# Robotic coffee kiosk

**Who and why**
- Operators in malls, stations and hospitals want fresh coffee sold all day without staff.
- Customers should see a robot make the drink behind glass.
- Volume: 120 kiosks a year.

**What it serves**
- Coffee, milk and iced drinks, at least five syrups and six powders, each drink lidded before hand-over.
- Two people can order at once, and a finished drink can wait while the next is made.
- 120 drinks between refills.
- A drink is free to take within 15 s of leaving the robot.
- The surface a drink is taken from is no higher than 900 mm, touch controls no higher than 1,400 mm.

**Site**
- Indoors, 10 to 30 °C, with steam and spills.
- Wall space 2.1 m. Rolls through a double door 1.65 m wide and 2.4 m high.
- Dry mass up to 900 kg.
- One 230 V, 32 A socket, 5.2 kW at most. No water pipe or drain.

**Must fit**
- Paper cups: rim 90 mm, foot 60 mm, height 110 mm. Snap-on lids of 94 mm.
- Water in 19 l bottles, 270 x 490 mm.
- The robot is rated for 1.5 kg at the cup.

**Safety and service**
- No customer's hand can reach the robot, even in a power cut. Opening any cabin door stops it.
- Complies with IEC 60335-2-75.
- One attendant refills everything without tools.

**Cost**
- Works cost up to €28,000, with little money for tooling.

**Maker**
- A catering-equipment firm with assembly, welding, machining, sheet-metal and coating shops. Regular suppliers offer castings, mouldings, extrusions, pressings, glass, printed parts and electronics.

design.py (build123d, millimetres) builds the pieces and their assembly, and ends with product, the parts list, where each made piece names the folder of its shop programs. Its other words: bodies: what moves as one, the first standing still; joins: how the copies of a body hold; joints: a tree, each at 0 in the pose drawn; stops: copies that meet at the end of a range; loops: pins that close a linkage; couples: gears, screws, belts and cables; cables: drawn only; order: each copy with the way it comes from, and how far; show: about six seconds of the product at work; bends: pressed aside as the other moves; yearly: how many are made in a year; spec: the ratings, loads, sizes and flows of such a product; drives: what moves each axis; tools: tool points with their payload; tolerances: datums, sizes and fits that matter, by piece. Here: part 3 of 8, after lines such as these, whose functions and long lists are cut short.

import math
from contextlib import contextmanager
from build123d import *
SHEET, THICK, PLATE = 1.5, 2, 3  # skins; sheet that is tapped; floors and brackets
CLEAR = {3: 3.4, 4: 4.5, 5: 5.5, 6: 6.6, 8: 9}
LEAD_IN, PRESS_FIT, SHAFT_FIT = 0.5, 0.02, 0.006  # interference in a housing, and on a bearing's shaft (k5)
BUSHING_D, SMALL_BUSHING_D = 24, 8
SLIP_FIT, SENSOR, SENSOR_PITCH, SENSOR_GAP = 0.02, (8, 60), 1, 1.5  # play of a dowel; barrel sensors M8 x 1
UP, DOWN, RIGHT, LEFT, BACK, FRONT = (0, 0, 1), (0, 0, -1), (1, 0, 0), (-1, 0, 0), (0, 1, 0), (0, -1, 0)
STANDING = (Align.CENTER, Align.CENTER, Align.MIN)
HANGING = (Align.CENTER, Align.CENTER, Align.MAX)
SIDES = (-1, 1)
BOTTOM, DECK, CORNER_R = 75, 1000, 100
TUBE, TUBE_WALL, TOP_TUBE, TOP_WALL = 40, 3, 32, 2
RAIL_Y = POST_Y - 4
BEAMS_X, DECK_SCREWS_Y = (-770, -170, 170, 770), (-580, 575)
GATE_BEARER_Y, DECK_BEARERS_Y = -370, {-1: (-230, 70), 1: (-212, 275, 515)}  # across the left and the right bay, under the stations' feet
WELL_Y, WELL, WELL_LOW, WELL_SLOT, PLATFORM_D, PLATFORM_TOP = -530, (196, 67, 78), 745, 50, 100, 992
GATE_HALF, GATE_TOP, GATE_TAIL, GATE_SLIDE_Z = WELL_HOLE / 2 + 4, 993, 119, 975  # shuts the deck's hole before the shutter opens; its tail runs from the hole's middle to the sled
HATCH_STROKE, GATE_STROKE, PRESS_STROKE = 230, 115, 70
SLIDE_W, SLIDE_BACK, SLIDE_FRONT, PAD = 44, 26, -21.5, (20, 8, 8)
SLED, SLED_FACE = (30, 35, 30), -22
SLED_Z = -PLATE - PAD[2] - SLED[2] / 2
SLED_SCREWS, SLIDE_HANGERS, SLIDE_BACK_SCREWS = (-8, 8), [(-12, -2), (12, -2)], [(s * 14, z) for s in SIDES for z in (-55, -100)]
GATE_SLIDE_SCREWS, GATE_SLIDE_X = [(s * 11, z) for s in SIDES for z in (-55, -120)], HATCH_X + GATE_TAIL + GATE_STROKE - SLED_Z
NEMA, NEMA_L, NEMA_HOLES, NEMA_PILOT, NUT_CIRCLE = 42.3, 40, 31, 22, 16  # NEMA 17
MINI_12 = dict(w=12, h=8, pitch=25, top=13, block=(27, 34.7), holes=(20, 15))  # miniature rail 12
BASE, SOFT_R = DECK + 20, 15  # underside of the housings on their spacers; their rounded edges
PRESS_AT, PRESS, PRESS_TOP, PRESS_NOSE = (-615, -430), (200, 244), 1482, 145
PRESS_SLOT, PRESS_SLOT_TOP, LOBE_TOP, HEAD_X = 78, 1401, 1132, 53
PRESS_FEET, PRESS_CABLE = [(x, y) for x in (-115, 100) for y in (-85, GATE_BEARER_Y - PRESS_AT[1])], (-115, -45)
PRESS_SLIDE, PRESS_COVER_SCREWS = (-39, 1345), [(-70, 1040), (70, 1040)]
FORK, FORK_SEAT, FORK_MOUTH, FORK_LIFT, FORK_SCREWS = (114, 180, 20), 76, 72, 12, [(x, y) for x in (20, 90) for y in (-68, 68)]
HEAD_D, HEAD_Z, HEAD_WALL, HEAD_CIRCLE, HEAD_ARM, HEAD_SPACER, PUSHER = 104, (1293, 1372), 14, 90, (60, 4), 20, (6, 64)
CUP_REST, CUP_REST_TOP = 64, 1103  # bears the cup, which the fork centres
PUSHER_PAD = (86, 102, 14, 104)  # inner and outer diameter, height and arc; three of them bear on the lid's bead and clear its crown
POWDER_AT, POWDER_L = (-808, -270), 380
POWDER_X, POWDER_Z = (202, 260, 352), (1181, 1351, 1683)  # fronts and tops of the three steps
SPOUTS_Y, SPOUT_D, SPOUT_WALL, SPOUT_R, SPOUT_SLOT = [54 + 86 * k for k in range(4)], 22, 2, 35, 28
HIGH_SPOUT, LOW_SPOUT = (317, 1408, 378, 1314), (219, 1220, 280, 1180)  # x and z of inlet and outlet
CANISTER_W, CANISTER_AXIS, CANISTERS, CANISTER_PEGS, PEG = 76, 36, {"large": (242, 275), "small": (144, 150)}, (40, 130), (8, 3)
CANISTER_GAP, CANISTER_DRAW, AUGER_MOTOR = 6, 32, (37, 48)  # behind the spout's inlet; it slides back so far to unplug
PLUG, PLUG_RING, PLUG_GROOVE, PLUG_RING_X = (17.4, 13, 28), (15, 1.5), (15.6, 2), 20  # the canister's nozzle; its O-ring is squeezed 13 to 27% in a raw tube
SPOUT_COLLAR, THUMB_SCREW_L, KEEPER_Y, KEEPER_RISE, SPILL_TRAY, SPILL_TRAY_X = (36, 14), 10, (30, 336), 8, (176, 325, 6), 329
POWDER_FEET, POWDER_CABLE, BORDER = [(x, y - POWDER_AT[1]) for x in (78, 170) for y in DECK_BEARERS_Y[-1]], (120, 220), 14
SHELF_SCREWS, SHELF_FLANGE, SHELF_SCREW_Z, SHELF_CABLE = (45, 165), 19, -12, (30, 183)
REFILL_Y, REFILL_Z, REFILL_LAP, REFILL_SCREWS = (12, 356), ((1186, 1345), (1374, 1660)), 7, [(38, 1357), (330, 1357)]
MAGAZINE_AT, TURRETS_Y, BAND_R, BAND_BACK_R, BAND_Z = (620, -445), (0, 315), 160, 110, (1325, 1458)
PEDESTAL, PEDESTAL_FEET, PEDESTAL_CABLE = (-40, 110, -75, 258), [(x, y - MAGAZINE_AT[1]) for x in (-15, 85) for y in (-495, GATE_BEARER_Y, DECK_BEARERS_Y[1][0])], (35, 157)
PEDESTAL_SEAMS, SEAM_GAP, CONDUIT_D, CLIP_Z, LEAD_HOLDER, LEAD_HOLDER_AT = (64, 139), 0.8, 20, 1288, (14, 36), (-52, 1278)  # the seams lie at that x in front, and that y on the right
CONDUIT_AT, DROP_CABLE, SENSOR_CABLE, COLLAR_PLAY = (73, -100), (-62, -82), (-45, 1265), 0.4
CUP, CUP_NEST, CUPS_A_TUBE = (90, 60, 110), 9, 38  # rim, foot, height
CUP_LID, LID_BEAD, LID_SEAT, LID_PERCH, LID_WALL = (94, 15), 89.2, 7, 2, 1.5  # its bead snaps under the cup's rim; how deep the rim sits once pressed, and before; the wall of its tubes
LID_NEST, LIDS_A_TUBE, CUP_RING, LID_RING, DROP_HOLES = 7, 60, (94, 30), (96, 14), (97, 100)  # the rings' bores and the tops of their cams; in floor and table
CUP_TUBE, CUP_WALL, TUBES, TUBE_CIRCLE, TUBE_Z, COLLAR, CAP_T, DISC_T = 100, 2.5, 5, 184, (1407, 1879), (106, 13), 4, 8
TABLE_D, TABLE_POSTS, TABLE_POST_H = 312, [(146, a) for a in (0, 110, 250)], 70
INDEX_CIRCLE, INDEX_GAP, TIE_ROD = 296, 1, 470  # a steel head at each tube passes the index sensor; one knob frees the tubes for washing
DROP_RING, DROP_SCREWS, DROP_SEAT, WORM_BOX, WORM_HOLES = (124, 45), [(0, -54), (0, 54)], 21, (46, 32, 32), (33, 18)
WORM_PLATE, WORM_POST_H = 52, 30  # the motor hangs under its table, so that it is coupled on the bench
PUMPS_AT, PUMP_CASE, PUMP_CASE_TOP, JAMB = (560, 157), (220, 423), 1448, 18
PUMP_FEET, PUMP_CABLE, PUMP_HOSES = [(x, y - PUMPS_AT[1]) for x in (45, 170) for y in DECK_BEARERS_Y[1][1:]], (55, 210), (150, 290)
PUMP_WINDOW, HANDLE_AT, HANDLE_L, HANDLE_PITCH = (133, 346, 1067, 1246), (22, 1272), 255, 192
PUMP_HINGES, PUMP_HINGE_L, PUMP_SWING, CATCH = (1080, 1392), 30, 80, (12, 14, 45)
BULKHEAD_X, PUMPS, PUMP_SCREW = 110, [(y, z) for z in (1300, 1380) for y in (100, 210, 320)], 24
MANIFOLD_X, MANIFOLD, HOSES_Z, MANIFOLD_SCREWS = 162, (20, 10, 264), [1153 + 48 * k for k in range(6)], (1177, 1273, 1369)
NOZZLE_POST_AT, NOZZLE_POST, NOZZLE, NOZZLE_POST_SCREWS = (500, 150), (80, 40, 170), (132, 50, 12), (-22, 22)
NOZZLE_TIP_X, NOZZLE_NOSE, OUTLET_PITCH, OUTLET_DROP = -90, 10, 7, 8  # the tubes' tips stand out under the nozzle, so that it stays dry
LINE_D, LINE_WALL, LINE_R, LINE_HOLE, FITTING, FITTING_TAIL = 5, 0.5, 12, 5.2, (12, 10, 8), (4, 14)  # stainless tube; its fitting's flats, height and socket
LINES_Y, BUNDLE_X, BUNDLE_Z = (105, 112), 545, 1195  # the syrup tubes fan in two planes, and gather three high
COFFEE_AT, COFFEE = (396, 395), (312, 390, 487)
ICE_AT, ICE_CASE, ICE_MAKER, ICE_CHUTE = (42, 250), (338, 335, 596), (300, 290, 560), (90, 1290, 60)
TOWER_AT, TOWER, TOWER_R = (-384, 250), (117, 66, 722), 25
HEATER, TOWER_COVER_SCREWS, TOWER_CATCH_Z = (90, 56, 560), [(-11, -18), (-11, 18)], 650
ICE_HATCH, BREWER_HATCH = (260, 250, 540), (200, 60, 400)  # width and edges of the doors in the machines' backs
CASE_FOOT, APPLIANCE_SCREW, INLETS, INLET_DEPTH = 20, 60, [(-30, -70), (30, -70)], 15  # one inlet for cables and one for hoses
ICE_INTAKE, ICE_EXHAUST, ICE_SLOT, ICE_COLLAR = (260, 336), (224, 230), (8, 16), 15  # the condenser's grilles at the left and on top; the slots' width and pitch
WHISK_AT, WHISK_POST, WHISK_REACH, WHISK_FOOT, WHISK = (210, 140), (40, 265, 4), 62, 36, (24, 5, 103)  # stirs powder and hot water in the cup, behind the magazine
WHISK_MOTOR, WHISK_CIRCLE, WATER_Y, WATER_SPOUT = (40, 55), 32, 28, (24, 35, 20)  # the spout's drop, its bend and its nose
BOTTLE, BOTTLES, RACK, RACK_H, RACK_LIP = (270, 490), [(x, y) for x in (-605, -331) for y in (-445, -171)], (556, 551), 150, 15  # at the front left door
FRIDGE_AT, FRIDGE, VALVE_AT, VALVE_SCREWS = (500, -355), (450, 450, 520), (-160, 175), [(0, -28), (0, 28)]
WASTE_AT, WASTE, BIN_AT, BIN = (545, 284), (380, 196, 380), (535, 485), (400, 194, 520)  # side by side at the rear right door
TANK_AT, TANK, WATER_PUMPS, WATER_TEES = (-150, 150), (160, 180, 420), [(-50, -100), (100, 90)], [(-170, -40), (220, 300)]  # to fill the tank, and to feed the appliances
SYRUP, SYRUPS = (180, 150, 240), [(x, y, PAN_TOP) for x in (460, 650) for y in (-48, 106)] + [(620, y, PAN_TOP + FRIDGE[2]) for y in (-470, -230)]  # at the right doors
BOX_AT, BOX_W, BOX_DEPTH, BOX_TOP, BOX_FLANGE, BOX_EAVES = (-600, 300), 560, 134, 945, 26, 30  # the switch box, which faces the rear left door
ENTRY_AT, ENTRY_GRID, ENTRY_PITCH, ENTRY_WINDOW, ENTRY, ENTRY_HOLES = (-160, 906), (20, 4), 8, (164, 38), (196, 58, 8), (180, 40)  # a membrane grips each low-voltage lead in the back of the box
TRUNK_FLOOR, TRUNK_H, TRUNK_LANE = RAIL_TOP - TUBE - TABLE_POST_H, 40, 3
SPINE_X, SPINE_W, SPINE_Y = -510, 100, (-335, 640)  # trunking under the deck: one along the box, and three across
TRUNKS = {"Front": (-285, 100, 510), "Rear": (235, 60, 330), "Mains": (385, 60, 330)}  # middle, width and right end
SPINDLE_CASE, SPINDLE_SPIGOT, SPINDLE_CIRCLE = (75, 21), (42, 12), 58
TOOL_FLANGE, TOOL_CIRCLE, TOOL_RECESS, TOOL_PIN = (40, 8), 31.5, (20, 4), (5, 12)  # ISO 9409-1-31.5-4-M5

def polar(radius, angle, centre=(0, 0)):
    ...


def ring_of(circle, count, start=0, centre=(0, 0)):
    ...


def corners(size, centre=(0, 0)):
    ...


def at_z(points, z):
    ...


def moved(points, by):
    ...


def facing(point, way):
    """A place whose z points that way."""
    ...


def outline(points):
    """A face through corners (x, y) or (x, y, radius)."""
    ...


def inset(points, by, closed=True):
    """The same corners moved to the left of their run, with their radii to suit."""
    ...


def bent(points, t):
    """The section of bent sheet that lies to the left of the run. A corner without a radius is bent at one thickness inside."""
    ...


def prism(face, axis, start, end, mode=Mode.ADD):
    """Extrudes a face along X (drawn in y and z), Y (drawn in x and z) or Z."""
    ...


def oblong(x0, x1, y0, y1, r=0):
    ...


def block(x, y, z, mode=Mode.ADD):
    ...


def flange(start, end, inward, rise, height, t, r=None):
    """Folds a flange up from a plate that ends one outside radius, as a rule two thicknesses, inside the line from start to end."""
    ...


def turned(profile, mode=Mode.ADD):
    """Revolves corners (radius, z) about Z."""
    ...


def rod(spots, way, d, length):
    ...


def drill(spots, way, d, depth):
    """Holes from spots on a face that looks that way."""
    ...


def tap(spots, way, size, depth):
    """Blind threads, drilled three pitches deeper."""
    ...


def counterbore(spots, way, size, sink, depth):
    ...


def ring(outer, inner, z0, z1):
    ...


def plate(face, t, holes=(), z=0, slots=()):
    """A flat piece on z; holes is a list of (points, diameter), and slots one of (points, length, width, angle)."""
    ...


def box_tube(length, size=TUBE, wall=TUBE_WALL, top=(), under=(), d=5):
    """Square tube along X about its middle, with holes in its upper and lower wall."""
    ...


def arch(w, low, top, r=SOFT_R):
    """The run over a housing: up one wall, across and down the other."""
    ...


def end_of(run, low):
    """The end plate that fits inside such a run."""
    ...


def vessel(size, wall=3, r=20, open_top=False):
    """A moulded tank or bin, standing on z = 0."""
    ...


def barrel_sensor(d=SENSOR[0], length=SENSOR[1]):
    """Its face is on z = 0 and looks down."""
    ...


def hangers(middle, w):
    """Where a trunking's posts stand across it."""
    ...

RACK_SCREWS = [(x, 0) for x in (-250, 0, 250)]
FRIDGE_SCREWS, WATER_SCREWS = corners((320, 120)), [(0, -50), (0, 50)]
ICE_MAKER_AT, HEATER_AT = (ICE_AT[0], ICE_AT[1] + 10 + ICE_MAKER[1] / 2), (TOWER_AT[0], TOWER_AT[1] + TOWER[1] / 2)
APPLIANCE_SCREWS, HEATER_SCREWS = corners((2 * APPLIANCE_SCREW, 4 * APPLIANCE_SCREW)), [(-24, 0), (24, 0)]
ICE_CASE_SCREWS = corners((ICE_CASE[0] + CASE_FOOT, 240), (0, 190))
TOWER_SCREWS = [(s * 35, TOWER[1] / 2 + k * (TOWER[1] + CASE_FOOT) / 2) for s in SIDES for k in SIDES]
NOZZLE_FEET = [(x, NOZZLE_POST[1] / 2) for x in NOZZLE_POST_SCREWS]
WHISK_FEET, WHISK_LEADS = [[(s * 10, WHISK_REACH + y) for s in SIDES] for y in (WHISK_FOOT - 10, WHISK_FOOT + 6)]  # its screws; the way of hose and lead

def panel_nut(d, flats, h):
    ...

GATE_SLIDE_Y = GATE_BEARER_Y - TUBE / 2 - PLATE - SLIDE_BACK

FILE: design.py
def gate(hand):
    """Its sled is on x = 0, the well's middle on y = 0."""
    face, neck = GATE_SLIDE_Y + SLED_FACE - WELL_Y, SLED[2] / 2
    with BuildPart() as blade:
        tip = -hand * (GATE_TAIL + GATE_HALF)
        prism(outline([(tip, -GATE_HALF, 4), (hand * neck, -GATE_HALF, 4), (hand * neck, GATE_HALF), (tip, GATE_HALF, 4)]), "Z", GATE_TOP - THICK, GATE_TOP)
        prism(bent([(face, GATE_SLIDE_Z - SLED[0] / 2), (face, GATE_TOP), (0, GATE_TOP)], THICK), "X", -neck, neck)
        drill([(0, face, GATE_SLIDE_Z + z) for z in SLED_SCREWS], BACK, CLEAR[4], THICK)
    return blade.part


def make_left_gate():
    return gate(-1)


def make_right_gate():
    return gate(1)


# ---------------------------------------------------------------- Stepper slide
def slide_foot(stroke):
    """The height of the motor's face."""
    return 2 * SLED_Z - stroke


def rail_holes(rail, low, top):
    count = int((top - low - 10) // rail["pitch"]) + 1
    return [(low + top) / 2 + (k - (count - 1) / 2) * rail["pitch"] for k in range(count)]


def slide_rail_ends(stroke):
    return slide_foot(stroke) + 7, -7


def slide_rail_screws(stroke):
    holes = rail_holes(MINI_12, *slide_rail_ends(stroke))
    return holes[:-2:4] if len(holes) > 6 else holes[:-2]


def slide_channel(stroke):
    foot, back = slide_foot(stroke), SLIDE_BACK + PLATE
    with BuildPart() as channel:
        prism(bent([(SLIDE_FRONT, foot), (back, foot), (back, 0), (SLIDE_FRONT, 0)], PLATE), "X", -SLIDE_W / 2, SLIDE_W / 2)
        drill([(0, 0, foot)], DOWN, NEMA_PILOT + 0.5, PLATE)
        drill(at_z(corners((NEMA_HOLES, NEMA_HOLES)), foot), DOWN, CLEAR[3], PLATE)
        drill([(0, back, z) for z in slide_rail_screws(stroke)], BACK, 3, PLATE)
        if stroke == HATCH_STROKE:
            drill(at_z(SLIDE_HANGERS, 0), UP, 5, PLATE)
        else:
            drill([(x, back, z) for x, z in (GATE_SLIDE_SCREWS if stroke == GATE_STROKE else SLIDE_BACK_SCREWS)], BACK, CLEAR[4], PLATE)
    return channel.part


def make_long_channel():
    return slide_channel(HATCH_STROKE)


def make_gate_channel():
    return slide_channel(GATE_STROKE)


def make_short_channel():
    return slide_channel(PRESS_STROKE)


def rail_section(rail, play=0):
    """Its base is on y = 0 and its top toward -y, with a ball track in each flank."""
    x, h = rail["w"] / 2 + play, rail["h"]
    flank = [(x, 0), (x, 3.5 - h), (x - 1, 3 - h), (x - 1, 2 - h), (x, 1.5 - h), (x, -h - play)]
    return outline(flank + [(-u, v) for u, v in flank[::-1]])


def profile_rail(rail, low, top):
    with BuildPart() as part:
        prism(rail_section(rail), "Z", low, top)
        for d, depth in ((6, 4.5), (3.5, rail["h"])):
            drill([(0, -rail["h"], z) for z in rail_holes(rail, low, top)], FRONT, d, depth)
    return part.part


def rail_block(rail):
    w, length = rail["block"]
    with BuildPart() as part:
        block((-w / 2, w / 2), (-rail["top"], -3.2), (-length / 2, length / 2))
        prism(rail_section(rail, 0.04), "Z", -length / 2, length / 2, Mode.SUBTRACT)
        drill([(x, -rail["top"], z) for x, z in corners(rail["holes"])], FRONT, 3, 4)
    return part.part


def make_long_rail():
    return profile_rail(MINI_12, *slide_rail_ends(HATCH_STROKE))


def make_gate_rail():
    return profile_rail(MINI_12, *slide_rail_ends(GATE_STROKE))


def make_short_rail():
    return profile_rail(MINI_12, *slide_rail_ends(PRESS_STROKE))


def make_slide_block():
    return rail_block(MINI_12)


def make_sled():
    w, depth, h = SLED
    with BuildPart() as sled:
        block((-w / 2, w / 2), (SLED_FACE, SLED_FACE + depth), (-h / 2, h / 2))
        drill([(0, 0, h / 2)], UP, 10.5, h)
        tap([(0, s * NUT_CIRCLE / 2, h / 2) for s in SIDES], UP, 3, 8)
        counterbore([(x, SLED_FACE, z) for x, z in corners(MINI_12["holes"])], FRONT, 3, depth - 9, depth)
        tap([(x, SLED_FACE, 0) for x in SLED_SCREWS], FRONT, 4, 8)
    return sled.part


def make_stepper():
    with BuildPart() as motor:
        Box(NEMA, NEMA, NEMA_L, align=HANGING)
        chamfer(motor.edges().filter_by(Axis.Z), 4)
        rod([(0, 0, 0)], UP, NEMA_PILOT, 2)
        block((-8, 8), (NEMA / 2, NEMA / 2 + 6), (-NEMA_L, 9 - NEMA_L))  # plug
        drill([(0, 0, 2)], UP, 8.1, 30)
        drill(at_z(corners((NEMA_HOLES, NEMA_HOLES)), 0), UP, 3, 4.5)
    return motor.part


def make_fine_stepper():
    return make_stepper()


def lead_screw(stroke):
    with BuildPart() as screw:
        rod([(0, 0, -27.9)], UP, 8, 27.9 - 7 - slide_foot(stroke))
    return screw.part


def make_long_lead_screw():
    return lead_screw(HATCH_STROKE)


def make_shutter_lead_screw():
    return lead_screw(HATCH_STROKE)


def make_gate_lead_screw():
    return lead_screw(GATE_STROKE)


def make_short_lead_screw():
    return lead_screw(PRESS_STROKE)


def make_lead_nut():
    with BuildPart() as nut:
        turned([(4.02, -11.5), (5.1, -11.5), (5.1, 0), (11, 0), (11, 3.5), (4.02, 3.5)])
        drill(at_z(ring_of(NUT_CIRCLE, 4), 3.5), UP, 3.5, 3.5)
    return nut.part


def make_fine_lead_nut():
    return make_lead_nut()


def make_stop_pad():
    with BuildPart() as pad:
        Box(*PAD, align=STANDING)
    return pad.part


# ---------------------------------------------------------------- Lid press: its front is on x = 0
PRESS_DECK = BASE + PLATE
LOBE_W = (PRESS[1] - PRESS_SLOT) / 2
PRESS_STAND_X = PRESS_SLIDE[0] - SLIDE_BACK - PLATE - TUBE / 2
PRESS_STAND_L = PRESS_SLIDE[1] - PRESS_DECK


def make_press_floor():
    x, y, inner = SHEET + 0.1 - PRESS[0], PRESS[1] / 2, PRESS[1] / 2 - SHEET - 0.2
    face = outline([(x + 2 * PLATE, -inner), (1, -inner), (1, -y), (PRESS_NOSE, -y, SOFT_R), (PRESS_NOSE, y, SOFT_R), (1, y), (1, inner), (x + 2 * PLATE, inner)])
    with BuildPart() as floor:
        add(plate(face, PLATE, [(PRESS_FEET, CLEAR[6]), ([PRESS_CABLE], BUSHING_D), ([(HEAD_X, 0)], CLEAR[5])], BASE))
        flange((x, -inner, BASE), (x, inner, BASE), RIGHT, UP, 32, PLATE)
        drill([(x, u, z) for u, z in PRESS_COVER_SCREWS], LEFT, 4, PLATE)
    return floor.part


def make_press_stand():
    with BuildPart() as stand:
        add(box_tube(PRESS_STAND_L))
        drill([(PRESS_STAND_L / 2 + z, y, TUBE / 2) for y, z in SLIDE_BACK_SCREWS], UP, 4, TUBE_WALL)
    return stand.part


def make_press_cover():
    with BuildPart() as cover:
        prism(bent(arch(PRESS[1], BASE, PRESS_TOP), SHEET), "X", -PRESS[0], 0)
    return cover.part


def make_press_front():
    r = PRESS_SLOT / 2
    slot = outline([(-r, BASE), (r, BASE), (r, PRESS_SLOT_TOP, r), (-r, PRESS_SLOT_TOP, r)])
    return plate(end_of(arch(PRESS[1], BASE, PRESS_TOP), PRESS_DECK) - slot, SHEET)


def make_press_back():
    return plate(end_of(arch(PRESS[1], BASE, PRESS_TOP), BASE), SHEET, [(PRESS_COVER_SCREWS, CLEAR[4])])


def lobe_run():
    return [(1, -LOBE_W / 2), (PRESS_NOSE, -LOBE_W / 2, SOFT_R), (PRESS_NOSE, LOBE_W / 2, SOFT_R), (1, LOBE_W / 2)]


def make_lobe():
    with BuildPart() as lobe:
        prism(bent(lobe_run(), SHEET), "Z", PRESS_DECK, LOBE_TOP - PLATE)
    return lobe.part


def make_lobe_top():
    y = FORK_SCREWS[1][1] - (PRESS_SLOT + LOBE_W) / 2
    return plate(outline(lobe_run()), PLATE, [([(x, s * y) for x, _ in FORK_SCREWS[::2] for s in SIDES], 5)])


def make_cup_fork():
    length, w, t = FORK
    with BuildPart() as fork:
        with BuildSketch():
            for s in SIDES:
                add(outline([(3, 0), (3, s * w / 2, 6), (3 + length, s * w / 2, 25), (3 + length, s * FORK_MOUTH / 2, 12), (HEAD_X, s * FORK_MOUTH / 2), (HEAD_X, 0)]))
            with Locations((HEAD_X, 0)):
                Circle(FORK_SEAT / 2, mode=Mode.SUBTRACT)
        extrude(amount=t)
        counterbore(at_z(FORK_SCREWS, t), UP, 5, 6, t)
    return fork.part


def make_cup_rest():
    with BuildPart() as rest:
        rod([(0, 0, 0)], UP, CUP_REST, CUP_REST_TOP - PRESS_DECK)
        tap([(0, 0, 0)], DOWN, 5, 15)
    return rest.part


HEAD_SCREWS = ring_of(HEAD_CIRCLE, 3)


def make_head_arm():
    """About the head's axis, the top of its disc on z = 0."""
    (w, t), face, z = HEAD_ARM, PRESS_SLIDE[0] - SLED_FACE - HEAD_X, PRESS_SLIDE[1] + SLED_Z - HEAD_Z[0]
    with BuildPart() as arm:
        rod([(0, 0, 0)], DOWN, HEAD_D - 1, t)
        prism(bent([(face, z + 12), (face, -t), (0, -t)], t), "Y", -w / 2, w / 2)
        drill(at_z(HEAD_SCREWS, 0), UP, CLEAR[5], t)
        drill([(face, y, z) for y in SLED_SCREWS], LEFT, CLEAR[4], t)
    return arm.part


HEAD_PROFILE = [(0, HEAD_Z[1] - HEAD_Z[0] - 30), (HEAD_D / 2 - HEAD_WALL, HEAD_Z[1] - HEAD_Z[0] - 30, 1), (HEAD_D / 2 - HEAD_WALL, 0), (HEAD_D / 2, 0), (HEAD_D / 2, HEAD_Z[1] - HEAD_Z[0], 2), (0, HEAD_Z[1] - HEAD_Z[0])]


def make_press_head():
    with BuildPart() as head:
        turned(HEAD_PROFILE)
        tap(at_z(HEAD_SCREWS, 0), DOWN, 5, 12)
    return head.part


PUSHER_PROFILE = [(0, 0), (HEAD_D / 2, 0), (HEAD_D / 2, PUSHER[0]), (PUSHER[1] / 2, PUSHER[0], 1), (PUSHER[1] / 2, PUSHER[0] + HEAD_SPACER - 0.5), (0, PUSHER[0] + HEAD_SPACER - 0.5)]


def make_pusher():
    with BuildPart() as pusher:
        turned(PUSHER_PROFILE)
        drill(at_z(HEAD_SCREWS, 0), DOWN, CLEAR[5], PUSHER[0])
    return pusher.part


def make_pusher_pad():
    inner, outer, h, arc = PUSHER_PAD
    with BuildPart() as pad:
        revolve(Plane.XZ * oblong(inner / 2, outer / 2, -h, 0), Axis.Z, arc)
    return pad.part


def make_station_spacer():
    return ring(18, CLEAR[6], 0, BASE - DECK)


def make_fork_spacer():
    return ring(12, CLEAR[5], 0, FORK_LIFT)


def make_head_spacer():
    return ring(10, CLEAR[5], 0, HEAD_SPACER)


# ---------------------------------------------------------------- Powder dispenser: its left wall is on x = 0, its front on y = 0
POWDER_STEPS = [(POWDER_X[0], BASE), (POWDER_X[0], POWDER_Z[0], SHEET), (POWDER_X[1], POWDER_Z[0], SOFT_R), (POWDER_X[1], POWDER_Z[1])]
POWDER_HOOD = [(POWDER_X[1] - SHEET, POWDER_Z[1]), (POWDER_X[2], POWDER_Z[1], SOFT_R), (POWDER_X[2], POWDER_Z[2], SOFT_R), (0, POWDER_Z[2], SOFT_R), (0, BASE)]
SHELVES = [(LOW_SPOUT[1] - CANISTER_AXIS, POWDER_X[0] - 2, LOW_SPOUT[0] - CANISTER_GAP),  # top, width, canisters' front
           (HIGH_SPOUT[1] - CANISTER_AXIS, HIGH_SPOUT[0] - THICK, HIGH_SPOUT[0] - CANISTER_GAP)]
POWDER_PANEL_SCREWS = [(x, z + SHELF_SCREW_Z) for z, *_ in SHELVES for x in SHELF_SCREWS]


def spout_slots(x, axis):
    r = SPOUT_SLOT / 2
    for y in SPOUTS_Y:
        prism(outline([(y - r, axis - 70), (y + r, axis - 70), (y + r, axis + r, r), (y - r, axis + r, r)]), "X", x - 25, x + 1, Mode.SUBTRACT)


def make_powder_hood():
    with BuildPart() as hood:
        prism(bent(POWDER_HOOD, SHEET), "Y", 0, POWDER_L)
        spout_slots(POWDER_X[2], HIGH_SPOUT[1])
        for heights in REFILL_Z:  # the canisters come out here
            prism(oblong(*REFILL_Y, *heights, 3), "X", 0, SHEET, Mode.SUBTRACT)
        drill([(0, y, z) for y, z in REFILL_SCREWS], LEFT, CLEAR[6], SHEET)
    return hood.part


def make_refill_cover():
    return plate(oblong(REFILL_Y[0] - REFILL_LAP, REFILL_Y[1] + REFILL_LAP, REFILL_Z[0][0] - REFILL_LAP, REFILL_Z[1][1] + REFILL_LAP, 5), SHEET, [(REFILL_SCREWS, CLEAR[6])])


def make_canister_keeper():
    """Is welded to the refill cover, and keeps a row of canisters plugged in."""
    reach = SHELVES[0][2] - CANISTERS["small"][0] - AUGER_MOTOR[1] - 1
    with BuildPart() as keeper:
        prism(bent([(0, 15), (0, 0), (reach, 0)], SHEET), "Y", *KEEPER_Y)
    return keeper.part


def make_spout_wall():
    """About the spouts' height. Their collars are welded to it, and their ends butt against it."""
    return plate(oblong(4, POWDER_L - SHEET, -CANISTER_AXIS - SHEET, SPOUT_COLLAR[0] / 2), THICK, [([(y, 0) for y in SPOUTS_Y], SPOUT_D - 2 * SPOUT_WALL + 1)])


def make_spout_collar():
    d, w = SPOUT_COLLAR
    with BuildPart() as collar:
        rod([(0, 0, 0)], RIGHT, d, w)
        drill([(0, 0, 0)], LEFT, SPOUT_D + 0.3, w)
        drill([(w / 2, 0, d / 2)], UP, 6, d / 2)
    return collar.part


def make_plug_ring():
    d, cord = PLUG_RING
    with BuildPart() as seal:
        Torus((d + cord) / 2, cord / 2)
    return seal.part


def make_spill_tray():
    return vessel(SPILL_TRAY, 0.8, open_top=True)


def make_thumb_screw():
    with BuildPart() as screw:
        turned([(0, -THUMB_SCREW_L), (3, -THUMB_SCREW_L), (3, 0), (12, 0), (12, 5, 0.5), (0, 5)])
    return screw.part


def make_powder_steps():
    with BuildPart() as steps:
        prism(bent(POWDER_STEPS, SHEET), "Y", 0, POWDER_L)
        spout_slots(POWDER_X[1], LOW_SPOUT[1])
    return steps.part


def powder_end_face(play=0.1):
    return outline(inset(POWDER_STEPS + POWDER_HOOD[1:], SHEET + play))


def make_powder_back():
    return plate(powder_end_face(), SHEET)


def powder_door(more):
    return outline([(BORDER + more, BASE - 5), (POWDER_X[2] + 5, BASE - 5), (POWDER_X[2] + 5, POWDER_Z[2] - BORDER - more), (BORDER + more, POWDER_Z[2] - BORDER - more, 4)])


def make_powder_border():
    return plate(powder_end_face() - powder_door(0), SHEET)


def make_powder_panel():
    return plate(powder_end_face(0.5) & powder_door(1.5), SHEET, [(POWDER_PANEL_SCREWS, CLEAR[4])])


def make_powder_floor():
    return plate(oblong(SHEET, POWDER_X[0] - SHEET, SHEET, POWDER_L - SHEET, 1), PLATE, [(POWDER_FEET, CLEAR[6]), ([POWDER_CABLE], BUSHING_D)])


def shelf(level):
    _, w, front = SHELVES[level]
    with BuildPart() as part:
        prism(bent([(POWDER_L - SHEET, 0), (SHEET, 0), (SHEET, -SHELF_FLANGE)], THICK), "X", SHEET, w)
        with BuildSketch():
            with Locations(*[(front - x - CANISTER_DRAW / 2, y) for x in CANISTER_PEGS for y in SPOUTS_Y]):
                SlotCenterToCenter(CANISTER_DRAW, PEG[0] + 1)
        extrude(amount=-THICK, mode=Mode.SUBTRACT)
        drill([(x, SHEET, SHELF_SCREW_Z) for x in SHELF_SCREWS], FRONT, 4, THICK)
        drill(at_z([SHELF_CABLE], 0), UP, BUSHING_D, THICK)
    return part.part


def make_lower_shelf():
    return shelf(0)


def make_upper_shelf():
    return shelf(1)


def canister(size):
    """Its nozzle starts at the origin and plugs into the fixed spout; the auger's motor is behind. It slides back on two pegs and lifts out."""
    (length, high), y, low, (d, way, out), (root, w) = CANISTERS[size], CANISTER_W / 2, -CANISTER_AXIS, PLUG, PLUG_GROOVE
    near, far = PLUG_RING_X - w / 2, PLUG_RING_X + w / 2
    with BuildPart() as part:
        prism(outline([(-22, low), (22, low), (y, 20), (y, low + high, 6), (-y, low + high, 6), (-y, 20)]), "X", -length, 0)
        prism(outline([(-14, -16, 8), (14, -16, 8), (y - 3, 22), (y - 3, low + high - 3), (3 - y, low + high - 3), (3 - y, 22)]), "X", 3 - length, -3, Mode.SUBTRACT)
        revolve(outline([(0, 0), (out, 0), (out, d / 2 - 1.2), (out - 4, d / 2), (far, d / 2), (far, root / 2), (near, root / 2), (near, d / 2), (0, d / 2)]), Axis.X)
        drill([(out, 0, 0)], RIGHT, way, out + 3)
        rod([(-length, 0, 0)], LEFT, *AUGER_MOTOR)
        rod([(2 - length, 0, 0)], RIGHT, 5, length + out - 2)
        rod([(-x, 0, low) for x in CANISTER_PEGS], DOWN, *PEG)
    return part.part


def make_large_canister():
    return canister("large")


def make_small_canister():
    return canister("small")


def spout(ends):
    x0, z0, x1, z1 = ends
    with BuildPart() as part:
        with BuildLine(Plane.XZ) as path:
            FilletPolyline((0, 0), (x1 - x0, 0), (x1 - x0, z1 - z0), radius=SPOUT_R)
        with BuildSketch(Plane.YZ):
            Circle(SPOUT_D / 2)
            Circle(SPOUT_D / 2 - SPOUT_WALL, mode=Mode.SUBTRACT)
        sweep(path=path.line)
    return part.part


def make_long_spout():
    return spout(HIGH_SPOUT)


def make_short_spout():
    return spout(LOW_SPOUT)


# ---------------------------------------------------------------- Cup magazine, about the front turret's axis
MAGAZINE_FLOOR = BAND_Z[0] + PLATE
TABLE_Z = MAGAZINE_FLOOR + TABLE_POST_H + PLATE
WORM_TOP = TABLE_Z - 2 * PLATE - WORM_POST_H
DROP_AT = (-TUBE_CIRCLE / 2, 0)
TABLE_SCREWS = [polar(r, a) for r, a in TABLE_POSTS]
CUP_TUBES, INDEX_MARKS = ring_of(TUBE_CIRCLE, TUBES, 180), ring_of(INDEX_CIRCLE, TUBES, 180)
INDEX_AT = INDEX_MARKS[3]
BAND_BACK = TURRETS_Y[1] + BAND_R
BAND_PLAN = [(-BAND_R, BAND_BACK, BAND_BACK_R), (-BAND_R, -BAND_R, BAND_R), (BAND_R, -BAND_R, BAND_R), (BAND_R, BAND_BACK, BAND_BACK_R)]
PEDESTAL_PLAN = [(PEDESTAL[0], PEDESTAL[3], SOFT_R), (PEDESTAL[0], PEDESTAL[2], SOFT_R), (PEDESTAL[1], PEDESTAL[2], SOFT_R), (PEDESTAL[1], PEDESTAL[3], SOFT_R)]


def wrap(plan, low, top):
    """A closed wall; its seam lies in the middle of the back."""
    x, y = (plan[0][0] + plan[-1][0]) / 2, plan[0][1]
    with BuildPart() as wall:
        prism(bent([(x - 0.2, y), *plan, (x + 0.2, y)], SHEET), "Z", low, top)
    return wall.part


def make_pedestal():
    (x, y), (back_left, front_left, _, back_right) = PEDESTAL_SEAMS, PEDESTAL_PLAN
    with BuildPart() as pedestal:
        prism(bent([(PEDESTAL[1], y), back_right, back_left, front_left, (x, PEDESTAL[2])], SHEET), "Z", BASE + PLATE, BAND_Z[0])
        drill([(PEDESTAL[0], *SENSOR_CABLE)], LEFT, SMALL_BUSHING_D, SHEET)
    return pedestal.part


def make_pedestal_corner():
    x, y = PEDESTAL_SEAMS
    with BuildPart() as corner:
        prism(bent([(x + SEAM_GAP, PEDESTAL[2]), PEDESTAL_PLAN[2], (PEDESTAL[1], y - SEAM_GAP)], SHEET), "Z", BASE + PLATE, BAND_Z[0])
    return corner.part


def make_conduit_clip():
    """About the conduit's axis, with its foot on the pedestal's front."""
    wall, h = PEDESTAL[2] - CONDUIT_AT[1], 14
    with BuildPart() as clip:
        Cylinder(CONDUIT_D / 2 + 4, h)
        block((0, 8), (0, wall), (-h / 2, h / 2))
        block((-6, 21), (wall - 3, wall), (-h / 2, h / 2))
        Cylinder(CONDUIT_D / 2 + 1.5, h, mode=Mode.SUBTRACT)
    return clip.part


def make_lead_holder():
    with BuildPart() as holder:
        Cylinder(LEAD_HOLDER[0] / 2, LEAD_HOLDER[1], align=STANDING)
        fillet(holder.edges().sort_by(Axis.Z)[-1], 2)
    return holder.part


def make_pedestal_floor():
    return plate(outline(PEDESTAL_PLAN), PLATE, [(PEDESTAL_FEET, CLEAR[6]), ([PEDESTAL_CABLE], BUSHING_D)])


def make_magazine_band():
    return wrap(BAND_PLAN, *BAND_Z)


def make_magazine_floor():
    each = lambda points: [spot for y in TURRETS_Y for spot in moved(points, (0, y))]
    return plate(outline(inset(BAND_PLAN, SHEET + 0.1)), PLATE,
                 [(each([DROP_AT]), DROP_HOLES[0]), (each(TABLE_SCREWS), 5), (each(moved(DROP_SCREWS, DROP_AT)), 4), ([PEDESTAL_CABLE, CONDUIT_AT, DROP_CABLE], BUSHING_D)])


def make_table_post():
    with BuildPart() as post:
        with BuildSketch():
            RegularPolygon(4, 6, major_radius=False)
        extrude(amount=TABLE_POST_H)
        rod([(0, 0, 0)], DOWN, 5, PLATE + 1)
        drill([(0, 0, TABLE_POST_H)], UP, 5, 10)
    return post.part


def make_stack_table():
    with BuildPart() as table:
        Cylinder(TABLE_D / 2, PLATE, align=HANGING)
        for points, d in (([DROP_AT], DROP_HOLES[1]), ([(0, 0)], SPINDLE_SPIGOT[0] + 0.3), (ring_of(SPINDLE_CIRCLE, 4, 45), CLEAR[4]), (TABLE_SCREWS, CLEAR[5]), ([INDEX_AT], SENSOR[0])):
            drill(at_z(points, 0), UP, d, PLATE)
    return table.part


def make_index_sensor():
    return barrel_sensor()


def make_tie_rod():
    with BuildPart() as tie:
        turned([(0, -TIE_ROD), (3, -TIE_ROD), (3, 0), (12, 0), (12, 5, 0.5), (0, 5)])
    return tie.part


def dispenser_ring(way, cam_top):
    d, h = DROP_RING
    with BuildPart() as part:
        turned([(way / 2, 0), (d / 2, 0), (d / 2, h), (way / 2 + 2, h), (way / 2, h - 6)])
        rod(at_z(ring_of(way + 8, 4, 45), cam_top), DOWN, 16, 12)  # scroll cams
        rod([(*polar(d / 2 + 10, 60), 0)], UP, 27, h + 10)  # its gear motor
        counterbore(at_z(DROP_SCREWS, h), UP, 4, h - DROP_SEAT, h)
    return part.part


def make_drop_ring():
    return dispenser_ring(*CUP_RING)


def make_lid_ring():
    return dispenser_ring(*LID_RING)


def make_turret_motor():
    """The face that it is screwed by is on z = 0."""
    w, depth, h = WORM_BOX
    with BuildPart() as motor:
        prism(oblong(-w / 2, w / 2, -depth / 2, depth / 2, 4), "Z", -h, 0)
        rod([(0, -depth / 2, -h / 2)], FRONT, 28, 55)
        drill([(0, 0, 0)], UP, 8.1, h - 4)
        drill(at_z(corners(WORM_HOLES), 0), UP, 4, 8)
    return motor.part


def make_turret_motor_shaft():
    out = 22
    with BuildPart() as shaft:
        rod([(0, 0, out)], DOWN, 7.98, out + WORM_BOX[2] - 4.1)
        chamfer(shaft.edges().sort_by(Axis.Z)[-1], LEAD_IN)
        block((3.5, 5), (-4, 4), (PLATE, out), Mode.SUBTRACT)
    return shaft.part


def make_worm_plate():
    x = WORM_PLATE / 2
    return plate(oblong(-x, x, -x, x, 5), PLATE, [(ring_of(SPINDLE_CIRCLE, 4, 45) + corners(WORM_HOLES), CLEAR[4]), ([(0, 0)], 12)])

def make_worm_post():
    """Its stud passes the table and holds the spindle's case."""
    with BuildPart() as post:
        with BuildSketch():
            RegularPolygon(3.5, 6, major_radius=False)
        extrude(amount=WORM_POST_H)
        rod([(0, 0, 0)], DOWN, 4, 10)
        drill([(0, 0, WORM_POST_H)], UP, 4, 10)
    return post.part


def clover(radius):
    with BuildSketch() as sketch:
        Circle(TUBE_CIRCLE / 2)
        with Locations(*CUP_TUBES):
            Circle(radius)
    return sketch.sketch


def make_turret_disc():
    return plate(clover(CUP_TUBE / 2 + 11), DISC_T, [(CUP_TUBES, CUP_TUBE + 0.3), (INDEX_MARKS, 3), ([(-TOOL_CIRCLE / 2, 0)], TOOL_PIN[0] + 0.1), ([(0, 0)], TOOL_RECESS[0] + 0.2)])


def make_cup_tube():
    return ring(CUP_TUBE, CUP_TUBE - 2 * CUP_WALL, 0, TUBE_Z[1] - TUBE_Z[0])


def make_lid_tube():
    return ring(CUP_TUBE, CUP_TUBE - 2 * LID_WALL, 0, TUBE_Z[1] - TUBE_Z[0])


def make_tube_collar():
    return ring(COLLAR[0], CUP_TUBE + COLLAR_PLAY, -COLLAR[1], 0)


def make_turret_cap():
    return plate(clover(COLLAR[0] / 2 + 4), CAP_T, [(CUP_TUBES, CUP_TUBE - 2 * LID_WALL), ([(0, 0)], CLEAR[6])])


def cups(count):
    rim, foot, high = CUP[0] / 2, CUP[1] / 2, CUP[2]
    top = high + (count - 1) * CUP_NEST
    beads = [p for k in range(count) for z in [high + k * CUP_NEST] for p in ((rim - 2, z - 3), (rim, z - 3), (rim, z), (rim - 2, z))]
    with BuildPart() as part:
        turned([(0, 0), (foot, 0), *beads, (rim - 2.6, top), (foot - 0.5, top - high + 1), (0, top - high + 1)] if count == 1 else
               [(0, 0), (foot, 0), *beads, (rim - 5, top), (rim - 5, high), (foot - 3, 3), (0, 3)])
    return part.part


def cup_radius(z):
    rim, foot, high = CUP
    return foot / 2 + (rim / 2 - 2 - foot / 2) * z / (high - 3)


def make_cup():
    return cups(1)


def make_last_cups():
    return cups(4)


def make_cup_stack():
    return cups(CUPS_A_TUBE)


def cup_lids(count):
    """The flared skirt centres a lid on the cup's rim, and the bead above it snaps under the rim."""
    r, top, groove, crown = CUP_LID[0] / 2, CUP_LID[1] + (count - 1) * LID_NEST, CUP[0] / 2 + 0.1, PUSHER_PAD[0] / 2 - 1
    inside = [(0, top - 0.5), (crown - 3, top - 0.5), (crown - 0.5, LID_SEAT), (groove, LID_SEAT), (groove, LID_SEAT - 3), (LID_BEAD / 2, LID_SEAT - 3.5), (CUP[0] / 2, LID_PERCH), (r - 0.4, 0)]
    skirts = [p for k in range(count) for z in [k * LID_NEST] for p in ((r, z), (groove + 0.5, z + LID_PERCH + 0.5), (groove + 0.5, z + LID_NEST))]
    shoulder = skirts.pop()[1] + 0.5
    with BuildPart() as part:
        turned([*inside, *skirts, (groove + 0.5, shoulder), (crown, shoulder), (crown - 2.5, top), (0, top)])
    return part.part


def make_last_lids():
    return cup_lids(4)


def make_lid_stack():
    return cup_lids(LIDS_A_TUBE)


# ---------------------------------------------------------------- Pump cabinet: its left wall is on x = 0, its front on y = 0
PUMP_FACE = PUMP_CASE[0] - SHEET
PUMP_ARCH = [(y + PUMP_CASE[1] / 2, *rest) for y, *rest in arch(PUMP_CASE[1], BASE, PUMP_CASE_TOP)]
PUMP_HINGE_Y = PUMP_CASE[1] - JAMB - 1
HANDLE_SCREWS = [(HANDLE_AT[0], HANDLE_AT[1] + s * HANDLE_PITCH / 2) for s in SIDES]


def make_pump_case():
    with BuildPart() as case:
        prism(bent(PUMP_ARCH, SHEET), "X", 0, PUMP_FACE - 0.5)
        drill([(MANIFOLD_X, 0, z) for z in HOSES_Z], FRONT, 14, SHEET)  # for the fittings' hose tails
        drill([(MANIFOLD_X, 0, z) for z in MANIFOLD_SCREWS], FRONT, 3, SHEET)
    return case.part


def make_pump_case_end():
    return plate(end_of(PUMP_ARCH, BASE), SHEET)


def make_pump_floor():
    return plate(oblong(SHEET, PUMP_FACE - 0.5, SHEET, PUMP_CASE[1] - SHEET, 1), PLATE, [(PUMP_FEET, CLEAR[6]), ([PUMP_CABLE, PUMP_HOSES], BUSHING_D)])


def make_bulkhead():
    screws = [(y + s * PUMP_SCREW, z) for y, z in PUMPS for s in SIDES]
    return plate(end_of(PUMP_ARCH, BASE + PLATE), THICK, [(PUMPS, 30), (screws, 3)])


def make_pump():
    with BuildPart() as pump:
        with BuildSketch():
            SlotOverall(2 * PUMP_SCREW + 10, 30)
            with Locations((-PUMP_SCREW, 0), (PUMP_SCREW, 0)):
                Circle(CLEAR[3] / 2, mode=Mode.SUBTRACT)
        extrude(amount=3)
        rod([(0, 0, 0)], UP, 38, 24)
        rod([(0, 0, 0)], DOWN, 28, 48)
        rod([(x, -12, 14) for x in (-9, 9)], FRONT, 5, 14)
    return pump.part


def make_jamb():
    y = PUMP_CASE[1]
    return plate(outline([(y - JAMB, BASE), (y, BASE, SOFT_R), (y, PUMP_CASE_TOP, SOFT_R), (y - JAMB, PUMP_CASE_TOP)]), THICK)


def make_pump_door():
    face = outline([(0, BASE, SOFT_R), (PUMP_HINGE_Y - 1, BASE), (PUMP_HINGE_Y - 1, PUMP_CASE_TOP), (0, PUMP_CASE_TOP, SOFT_R)])
    return plate(face - oblong(*PUMP_WINDOW, 12), SHEET, [(HANDLE_SCREWS, CLEAR[4])])


def make_pump_window():
    y0, y1, z0, z1 = PUMP_WINDOW
    return plate(oblong(y0 - 10, y1 + 10, z0 - 10, z1 + 10, 12), PLATE)


def make_door_catch():
    with BuildPart() as catch:
        Box(*CATCH, align=(Align.MAX, Align.MIN, Align.CENTER))
    return catch.part


def make_handle():
    with BuildPart() as handle:
        rod([(0, -HANDLE_L / 2, 22)], BACK, 12, HANDLE_L)
        rod([(0, s * HANDLE_PITCH / 2, 0) for s in SIDES], UP, 9, 20)
        drill([(0, s * HANDLE_PITCH / 2, 0) for s in SIDES], DOWN, 4, 10)
    return handle.part


def make_manifold():
    (w, t, length), middle = MANIFOLD, (HOSES_Z[0] + HOSES_Z[-1]) / 2
    with BuildPart() as bar:
        Box(w, t, length)
        drill([(0, -t / 2, z - middle) for z in HOSES_Z], FRONT, 8, t)
        drill([(0, -t / 2, z - middle) for z in MANIFOLD_SCREWS], FRONT, CLEAR[3], t)
    return bar.part


def make_nozzle_post():
    w, depth, h = NOZZLE_POST
    with BuildPart() as post:
        prism(bent([(depth, h), (0, h), (0, 0), (depth, 0)], THICK), "X", -w / 2, w / 2)
        drill(at_z(NOZZLE_FEET, 0), DOWN, CLEAR[4], THICK)
        drill(at_z(NOZZLE_FEET, h), UP, 4, THICK)
    return post.part


NOZZLE_OUTLETS = [(NOZZLE_TIP_X, NOZZLE_POST[1] / 2 + (k - 2.5) * OUTLET_PITCH) for k in range(len(HOSES_Z))]


def make_nozzle():
    """Holds the six tubes' ends, each by a set screw."""
    (length, w, h), nose, y = NOZZLE, NOZZLE_TIP_X - NOZZLE_NOSE, NOZZLE_POST[1] / 2
    with BuildPart() as nozzle:
        prism(oblong(nose, nose + length, y - w / 2, y + w / 2, 3), "Z", 0, h)
        drill(at_z(NOZZLE_OUTLETS, h), UP, LINE_HOLE, h)
        drill([(nose, v, h / 2) for _, v in NOZZLE_OUTLETS], LEFT, 4, NOZZLE_NOSE)
        drill(at_z(NOZZLE_FEET, h), UP, CLEAR[4], h)
    return nozzle.part


def make_tube_fitting():
    """Its shoulder is on z = 0. The nut above it clamps the tube; under its thread is the tail for the hose and its clip."""
    (flats, h, depth), (tail, length), t = FITTING, FITTING_TAIL, MANIFOLD[1]
    with BuildPart() as fitting:
        with BuildSketch():
            RegularPolygon(flats / 2, 6, major_radius=False)
        extrude(amount=h - 2)
        turned([(0, -t - length), (tail / 2 - 0.3, -t - length), (tail / 2 + 0.3, 4 - t - length), (tail / 2, 4 - t - length), (tail / 2, -t), (4, -t), (4, 0), (flats / 2 - 0.5, h - 2), (4, h), (0, h)])
        drill([(0, 0, h)], UP, LINE_D - PRESS_FIT, depth)
        drill([(0, 0, h)], UP, tail - 1.2, h + t + length)
    return fitting.part


def bent_line(run):
    """Stainless tube through these corners."""
    with BuildPart() as tube:
        with BuildLine() as path:
            FilletPolyline(*run, radius=LINE_R)
        with BuildSketch(Plane(run[0], z_dir=Vector(run[1]) - Vector(run[0]))):
            Circle(LINE_D / 2)
            Circle(LINE_D / 2 - LINE_WALL, mode=Mode.SUBTRACT)
        sweep(path=path.line)
    return tube.part


def syrup_run(k):
    """From the k-th fitting on the manifold, counted from below, to its outlet."""
    level, side = divmod(k, 2)
    x, y, z = PUMPS_AT[0] + MANIFOLD_X, LINES_Y[side], BUNDLE_Z + level * OUTLET_PITCH
    outlet, seat = moved(NOZZLE_OUTLETS, NOZZLE_POST_AT)[3 * side + level], PUMPS_AT[1] - MANIFOLD[1] - FITTING[1] + FITTING[2]
    return [(x, seat, HOSES_Z[k]), (x, y, HOSES_Z[k]), (BUNDLE_X, y, z), (*outlet, z), (*outlet, DECK + NOZZLE_POST[2] - OUTLET_DROP)]


def make_syrup_tube_a():
    return bent_line(syrup_run(0))


def make_syrup_tube_b():
    return bent_line(syrup_run(1))


def make_syrup_tube_c():
    return bent_line(syrup_run(2))


def make_syrup_tube_d():
    return bent_line(syrup_run(3))


def make_syrup_tube_e():
    return bent_line(syrup_run(4))


def make_syrup_tube_f():
    return bent_line(syrup_run(5))


# ---------------------------------------------------------------- Whisk, about its axis
WHISK_TOP = WHISK_POST[1] + WHISK_POST[2]
WHISK_SCREWS = ring_of(WHISK_CIRCLE, 4, 45)


def make_whisk_post():
    w, h, t = WHISK_POST
    with BuildPart() as post:
        prism(bent([(-w / 2, h), (WHISK_REACH, h), (WHISK_REACH, 0), (WHISK_REACH + WHISK_FOOT, 0)], t), "X", -w / 2, w / 2)
        drill(at_z(WHISK_FEET, 0), DOWN, CLEAR[4], t)
        drill(at_z(WHISK_SCREWS, h), DOWN, CLEAR[3], t)
        drill([(0, WATER_Y, h)], DOWN, 8, t)
        prism(outline([(-4, -w), (4, -w), (4, 4, 4), (-4, 4, 4)]), "Z", h, h + t, Mode.SUBTRACT)  # the whisk's shaft slides in here
    return post.part


def make_whisk_motor():
    d, h = WHISK_MOTOR
    with BuildPart() as motor:
        turned([(0, 0), (d / 2, 0), (d / 2, h, 3), (0, h)])
        drill([(0, 0, 0)], DOWN, WHISK[1] + 0.1, 25)
        drill(at_z(WHISK_SCREWS, 0), DOWN, 3, 6)
    return motor.part


def make_whisk():
    d, shaft, length = WHISK
    low = -length - WHISK_POST[2]
    with BuildPart() as whisk:
        turned([(0, low), (d / 2, low), (d / 2, low + 1), (shaft / 2, low + 1, 2), (shaft / 2, 24.9), (0, 24.9)])
        with Locations((0, 0, low)):
            with PolarLocations(d / 2 - 4, 6):
                Box(6, 1, 6, align=STANDING)
    return whisk.part


def water_run():
    drop, angle, nose = WATER_SPOUT
    return [(0, 0, 0), (0, 0, -drop), (0, *polar(nose, -90 - angle, (0, -drop)))]


def make_water_spout():
    """Aims at the whisk's shaft, and so rinses it over the drip tray after each drink."""
    return bent_line(water_run())


# ---------------------------------------------------------------- Appliances and their housings
def casing(w, h, r):
    """A run over a housing, with a foot turned out on each side."""
    return [(w / 2 + CASE_FOOT, SHEET), (w / 2, SHEET), (w / 2, h, r), (-w / 2, h, r), (-w / 2, SHEET), (-w / 2 - CASE_FOOT, SHEET)]


def make_ice_case():
    w, length, h = ICE_CASE
    with BuildPart() as case:
        prism(bent(casing(w, h, SOFT_R), SHEET), "Y", 0, length)
        drill(at_z(ICE_CASE_SCREWS, 0), DOWN, CLEAR[4], SHEET)
        middle, (slot, pitch) = ICE_MAKER_AT[1] - ICE_AT[1], ICE_SLOT
        for plane, (along, over) in ((Plane((-w / 2, middle, ICE_MAKER[2] / 2), BACK, LEFT), ICE_INTAKE), (Plane((0, middle, h), BACK, UP), ICE_EXHAUST[::-1])):
            with BuildSketch(plane):
                with GridLocations(along / 2, pitch, 2, over // pitch):
                    SlotOverall(along / 2 - 10, slot)
            extrude(amount=-SHEET, mode=Mode.SUBTRACT)
    return case.part


def make_ice_collar():
    """Leads the condenser's warm air out through the case's top, under the hood's blower."""
    (w, depth), h = ICE_EXHAUST, ICE_CASE[2] - SHEET - ICE_MAKER[2]
    with BuildPart() as collar:
        Box(w + 2 * ICE_COLLAR, depth + 2 * ICE_COLLAR, h, align=STANDING)
        Box(w, depth, h, align=STANDING, mode=Mode.SUBTRACT)
    return collar.part


def make_ice_front():
    x, z, d = ICE_CHUTE
    opening = outline([(x - d / 2 - 4, -1), (x + d / 2 + 4, -1), (x + d / 2 + 4, z - DECK + d, 10), (x - d / 2 - 4, z - DECK + d, 10)])
    return plate(end_of(arch(ICE_CASE[0], 0, ICE_CASE[2]), 0) - opening, SHEET)


def make_tower():
    w, depth, h = TOWER
    with BuildPart() as tower:
        prism(bent(casing(depth, h, TOWER_R), SHEET), "X", -w / 2, w / 2)
        drill(at_z(moved(TOWER_SCREWS, (0, -depth / 2)), 0), DOWN, CLEAR[4], SHEET)
    return tower.part


def make_tower_side():
    return plate(end_of(arch(TOWER[1], 0, TOWER[2], TOWER_R), 0), SHEET)


def make_tower_cover():
    """The tower's left side, on x = 0. It comes off by two screws in its foot, and the boiler slides out toward the glass door."""
    y = TOWER[1] / 2 - SHEET - 0.1 - SEAM_GAP / 2
    with BuildPart() as cover:
        prism(end_of(arch(TOWER[1] - SEAM_GAP, 0, TOWER[2] - SEAM_GAP / 2, TOWER_R), 2 * SHEET), "X", 0, SHEET)
        flange((SHEET, -y, 0), (SHEET, y, 0), UP, LEFT, CASE_FOOT, SHEET)
        drill(at_z(TOWER_COVER_SCREWS, 0), DOWN, CLEAR[4], SHEET)
    return cover.part


def appliance(size, screws, r=10, inlets=()):
    """The cased body of a bought unit, with threads in its base, and recesses there for its cord and hoses."""
    w, depth, h = size
    with BuildPart() as unit:
        prism(oblong(-w / 2, w / 2, -depth / 2, depth / 2, r), "Z", 0, h)
        drill(at_z(screws, 0), DOWN, 6, 12)
        if inlets:
            drill(at_z(inlets, 0), DOWN, BUSHING_D + 6, INLET_DEPTH)
    return unit.part


def service_door(size, y):
    """The door in a machine's back, with a recess to pull it by."""
    w, low, top = size
    prism(oblong(-w / 2, w / 2, low, top, 8), "Y", y, y + PLATE)
    prism(oblong(-40, 40, top - 45, top - 20, 5), "Y", y - 12, y + PLATE, Mode.SUBTRACT)


def make_ice_maker():
    (w, depth, h), (x, z, d) = ICE_MAKER, ICE_CHUTE
    with BuildPart() as maker:
        add(appliance(ICE_MAKER, APPLIANCE_SCREWS, inlets=INLETS))
        for place, size in ((facing((-w / 2, 0, h / 2), LEFT), ICE_INTAKE), (Pos(0, 0, h), ICE_EXHAUST)):
            with Locations(place):
                Box(*size, 5, align=HANGING, mode=Mode.SUBTRACT)
        prism(outline([(-depth / 2, z - DECK + 50), (-depth / 2 - 110, z - DECK - 10, 20), (-depth / 2 - 110, z - DECK - 50), (-depth / 2 - 50, z - DECK - 50), (-depth / 2, z - DECK - 15)]), "X", x - d / 2, x + d / 2)
        drill([(x, -depth / 2 - 80, z - DECK - 50)], DOWN, 48, 35)
        service_door(ICE_HATCH, depth / 2)
    return maker.part


def make_heater():
    return appliance(HEATER, HEATER_SCREWS, 20, [(0, 0)])


def make_coffee_machine():
    w, depth, h = COFFEE
    with BuildPart() as machine:
        add(appliance(COFFEE, APPLIANCE_SCREWS, inlets=INLETS))
        prism(oblong(20 - w / 2, 50, -depth / 2 - 20, 50 - depth / 2, 15), "Z", 30, 300, Mode.SUBTRACT)
        prism(oblong(-85, -5, -depth / 2 - 45, 60 - depth / 2, 15), "Z", 225, 310)  # spout
        rod([(x, -depth / 2 - 25, 225) for x in (-57, -33)], DOWN, 10, 15)
        block((30 - w / 2, w / 2 - 30), (-depth / 2 - 4, -depth / 2), (330, h - 30))
        service_door(BREWER_HATCH, depth / 2)
    return machine.part


# ---------------------------------------------------------------- In the base
def make_bottle_rack():
    """A tray with a low lip toward the door, over which the bottles are drawn out."""
    x, y, edge = RACK[0] / 2, RACK[1] / 2, 2 * SHEET
    with BuildPart() as rack:
        block((edge - x, x - edge), (edge - y, y - edge), (0, SHEET))
        for s, height in zip(SIDES, (RACK_LIP, RACK_H)):
            flange((s * x, edge - y, 0), (s * x, y - edge, 0), (-s, 0, 0), UP, height, SHEET)
            flange((edge - x, s * y, 0), (x - edge, s * y, 0), (0, -s, 0), UP, RACK_H, SHEET)
        drill(at_z(RACK_SCREWS, 0), DOWN, CLEAR[4], SHEET)
    return rack.part


def make_water_bottle():
    r, h = BOTTLE[0] / 2, BOTTLE[1]
    run = [(0, 0), (r, 0, 20), (r, h - 130, 40), (27, h - 55), (27, h)]
    with BuildPart() as bottle:
        turned(run + inset(run, 1.5, closed=False)[::-1])
    return bottle.part


def make_fridge():
    w, depth, h = FRIDGE
    with BuildPart() as fridge:
        add(appliance(FRIDGE, FRIDGE_SCREWS))
        block((40 - w / 2, w / 2 - 45), (40 - depth / 2, depth / 2 - 40), (140, h - 40), Mode.SUBTRACT)
        block((w / 2, w / 2 + 20), (depth / 2 - 50, depth / 2 - 35), (250, 420))  # handle
        drill([(*VALVE_AT, h)], UP, 12, 40)  # for the milk's hose
        drill(at_z(moved(VALVE_SCREWS, VALVE_AT), h), UP, 4, 10)
    return fridge.part


def make_rinse_valve():
    """Stands on the fridge's port, and turns the milk hose over from the milk to rinse water."""
    with BuildPart() as valve:
        add(plate(oblong(-15, 15, -35, 35, 4), 3, [(VALVE_SCREWS, CLEAR[4])]))
        block((-15, 15), (-18, 18), (0, 24))
        rod([(0, 0, 24)], UP, 28, 36)
        rod([(-28, 0, 14)], RIGHT, 8, 56)
    return valve.part


def make_waste_tank():
    return vessel(WASTE)


def make_grounds_bin():
    return vessel(BIN, open_top=True)


def make_transfer_tank():
    return vessel(TANK)


def make_syrup_can():
    return vessel(SYRUP, 2)


def make_water_pump():
    with BuildPart() as pump:
        add(appliance((80, 130, 16), WATER_SCREWS))
        rod([(0, -80, 46)], BACK, 64, 160)
        rod([(-45, 60, 46)], RIGHT, 12, 90)
    return pump.part


TEE_PORTS = (-36, -12, 12, 36)


def make_water_tee():
    """One port on its +x side, and four on top."""
    with BuildPart() as tee:
        add(appliance((24, 120, 24), WATER_SCREWS, 4))
        rod([(0, y, 24) for y in TEE_PORTS], UP, 14, 10)
        rod([(12, 0, 14)], RIGHT, 14, 10)
    return tee.part


def make_cord_gland():
    with BuildPart() as gland:
        turned([(7.5, -10), (12.5, -10), (12.5, 0), (17, 0), (17, 6), (14, 6), (14, 24, 4), (7.5, 24)])
    return gland.part


def make_gland_nut():
    return panel_nut(25, 30, 5)


def make_mains_gland():
    with BuildPart() as gland:
        turned([(4, -8), (8, -8), (8, 0), (11, 0), (11, 5), (9.5, 5), (9.5, 22, 4), (4, 22)])
    return gland.part


def make_mains_gland_nut():
    return panel_nut(16, 20, 5)


def entry_hole(k):
    """From the entry plate's middle."""
    (along, up), (row, column) = ENTRY_GRID, divmod(k, ENTRY_GRID[0])
    return (column - (along - 1) / 2) * ENTRY_PITCH, (row - (up - 1) / 2) * ENTRY_PITCH


def make_entry_plate():
    w, h, t = ENTRY
    return plate(oblong(-w / 2, w / 2, -h / 2, h / 2, 6), t, [(corners(ENTRY_HOLES), CLEAR[4]), ([entry_hole(k) for k in range(math.prod(ENTRY_GRID))], 5.5)])


SPINE_POSTS = [(x, y) for x in hangers(SPINE_X, SPINE_W) for y in (DECK_BEARERS_Y[-1][0], RAIL_Y)]


def trunk_posts(name):
    return [(x, y) for x in BEAMS_X[1:3] for y in hangers(*TRUNKS[name][:2])]


def trunk_section(middle, w):
    low = TRUNK_FLOOR - THICK
    return bent([(middle - w / 2, low + TRUNK_H), (middle - w / 2, low), (middle + w / 2, low), (middle + w / 2, low + TRUNK_H)], THICK)


def make_spine_trunking():
    """Its walls are broken out toward the entry plate and the two low-voltage branches."""
    with BuildPart() as trunk:
        prism(trunk_section(SPINE_X, SPINE_W), "Y", *SPINE_Y)
        for s, (y, w, *_) in ((-1, (BOX_AT[1] + ENTRY_AT[0], ENTRY[0])), (1, TRUNKS["Front"]), (1, TRUNKS["Rear"])):
            block(sorted((SPINE_X, SPINE_X + s * SPINE_W)), (y - w / 2, y + w / 2), (TRUNK_FLOOR, TRUNK_FLOOR + TRUNK_H), Mode.SUBTRACT)
        drill(at_z(SPINE_POSTS, TRUNK_FLOOR), UP, CLEAR[5], THICK)
    return trunk.part
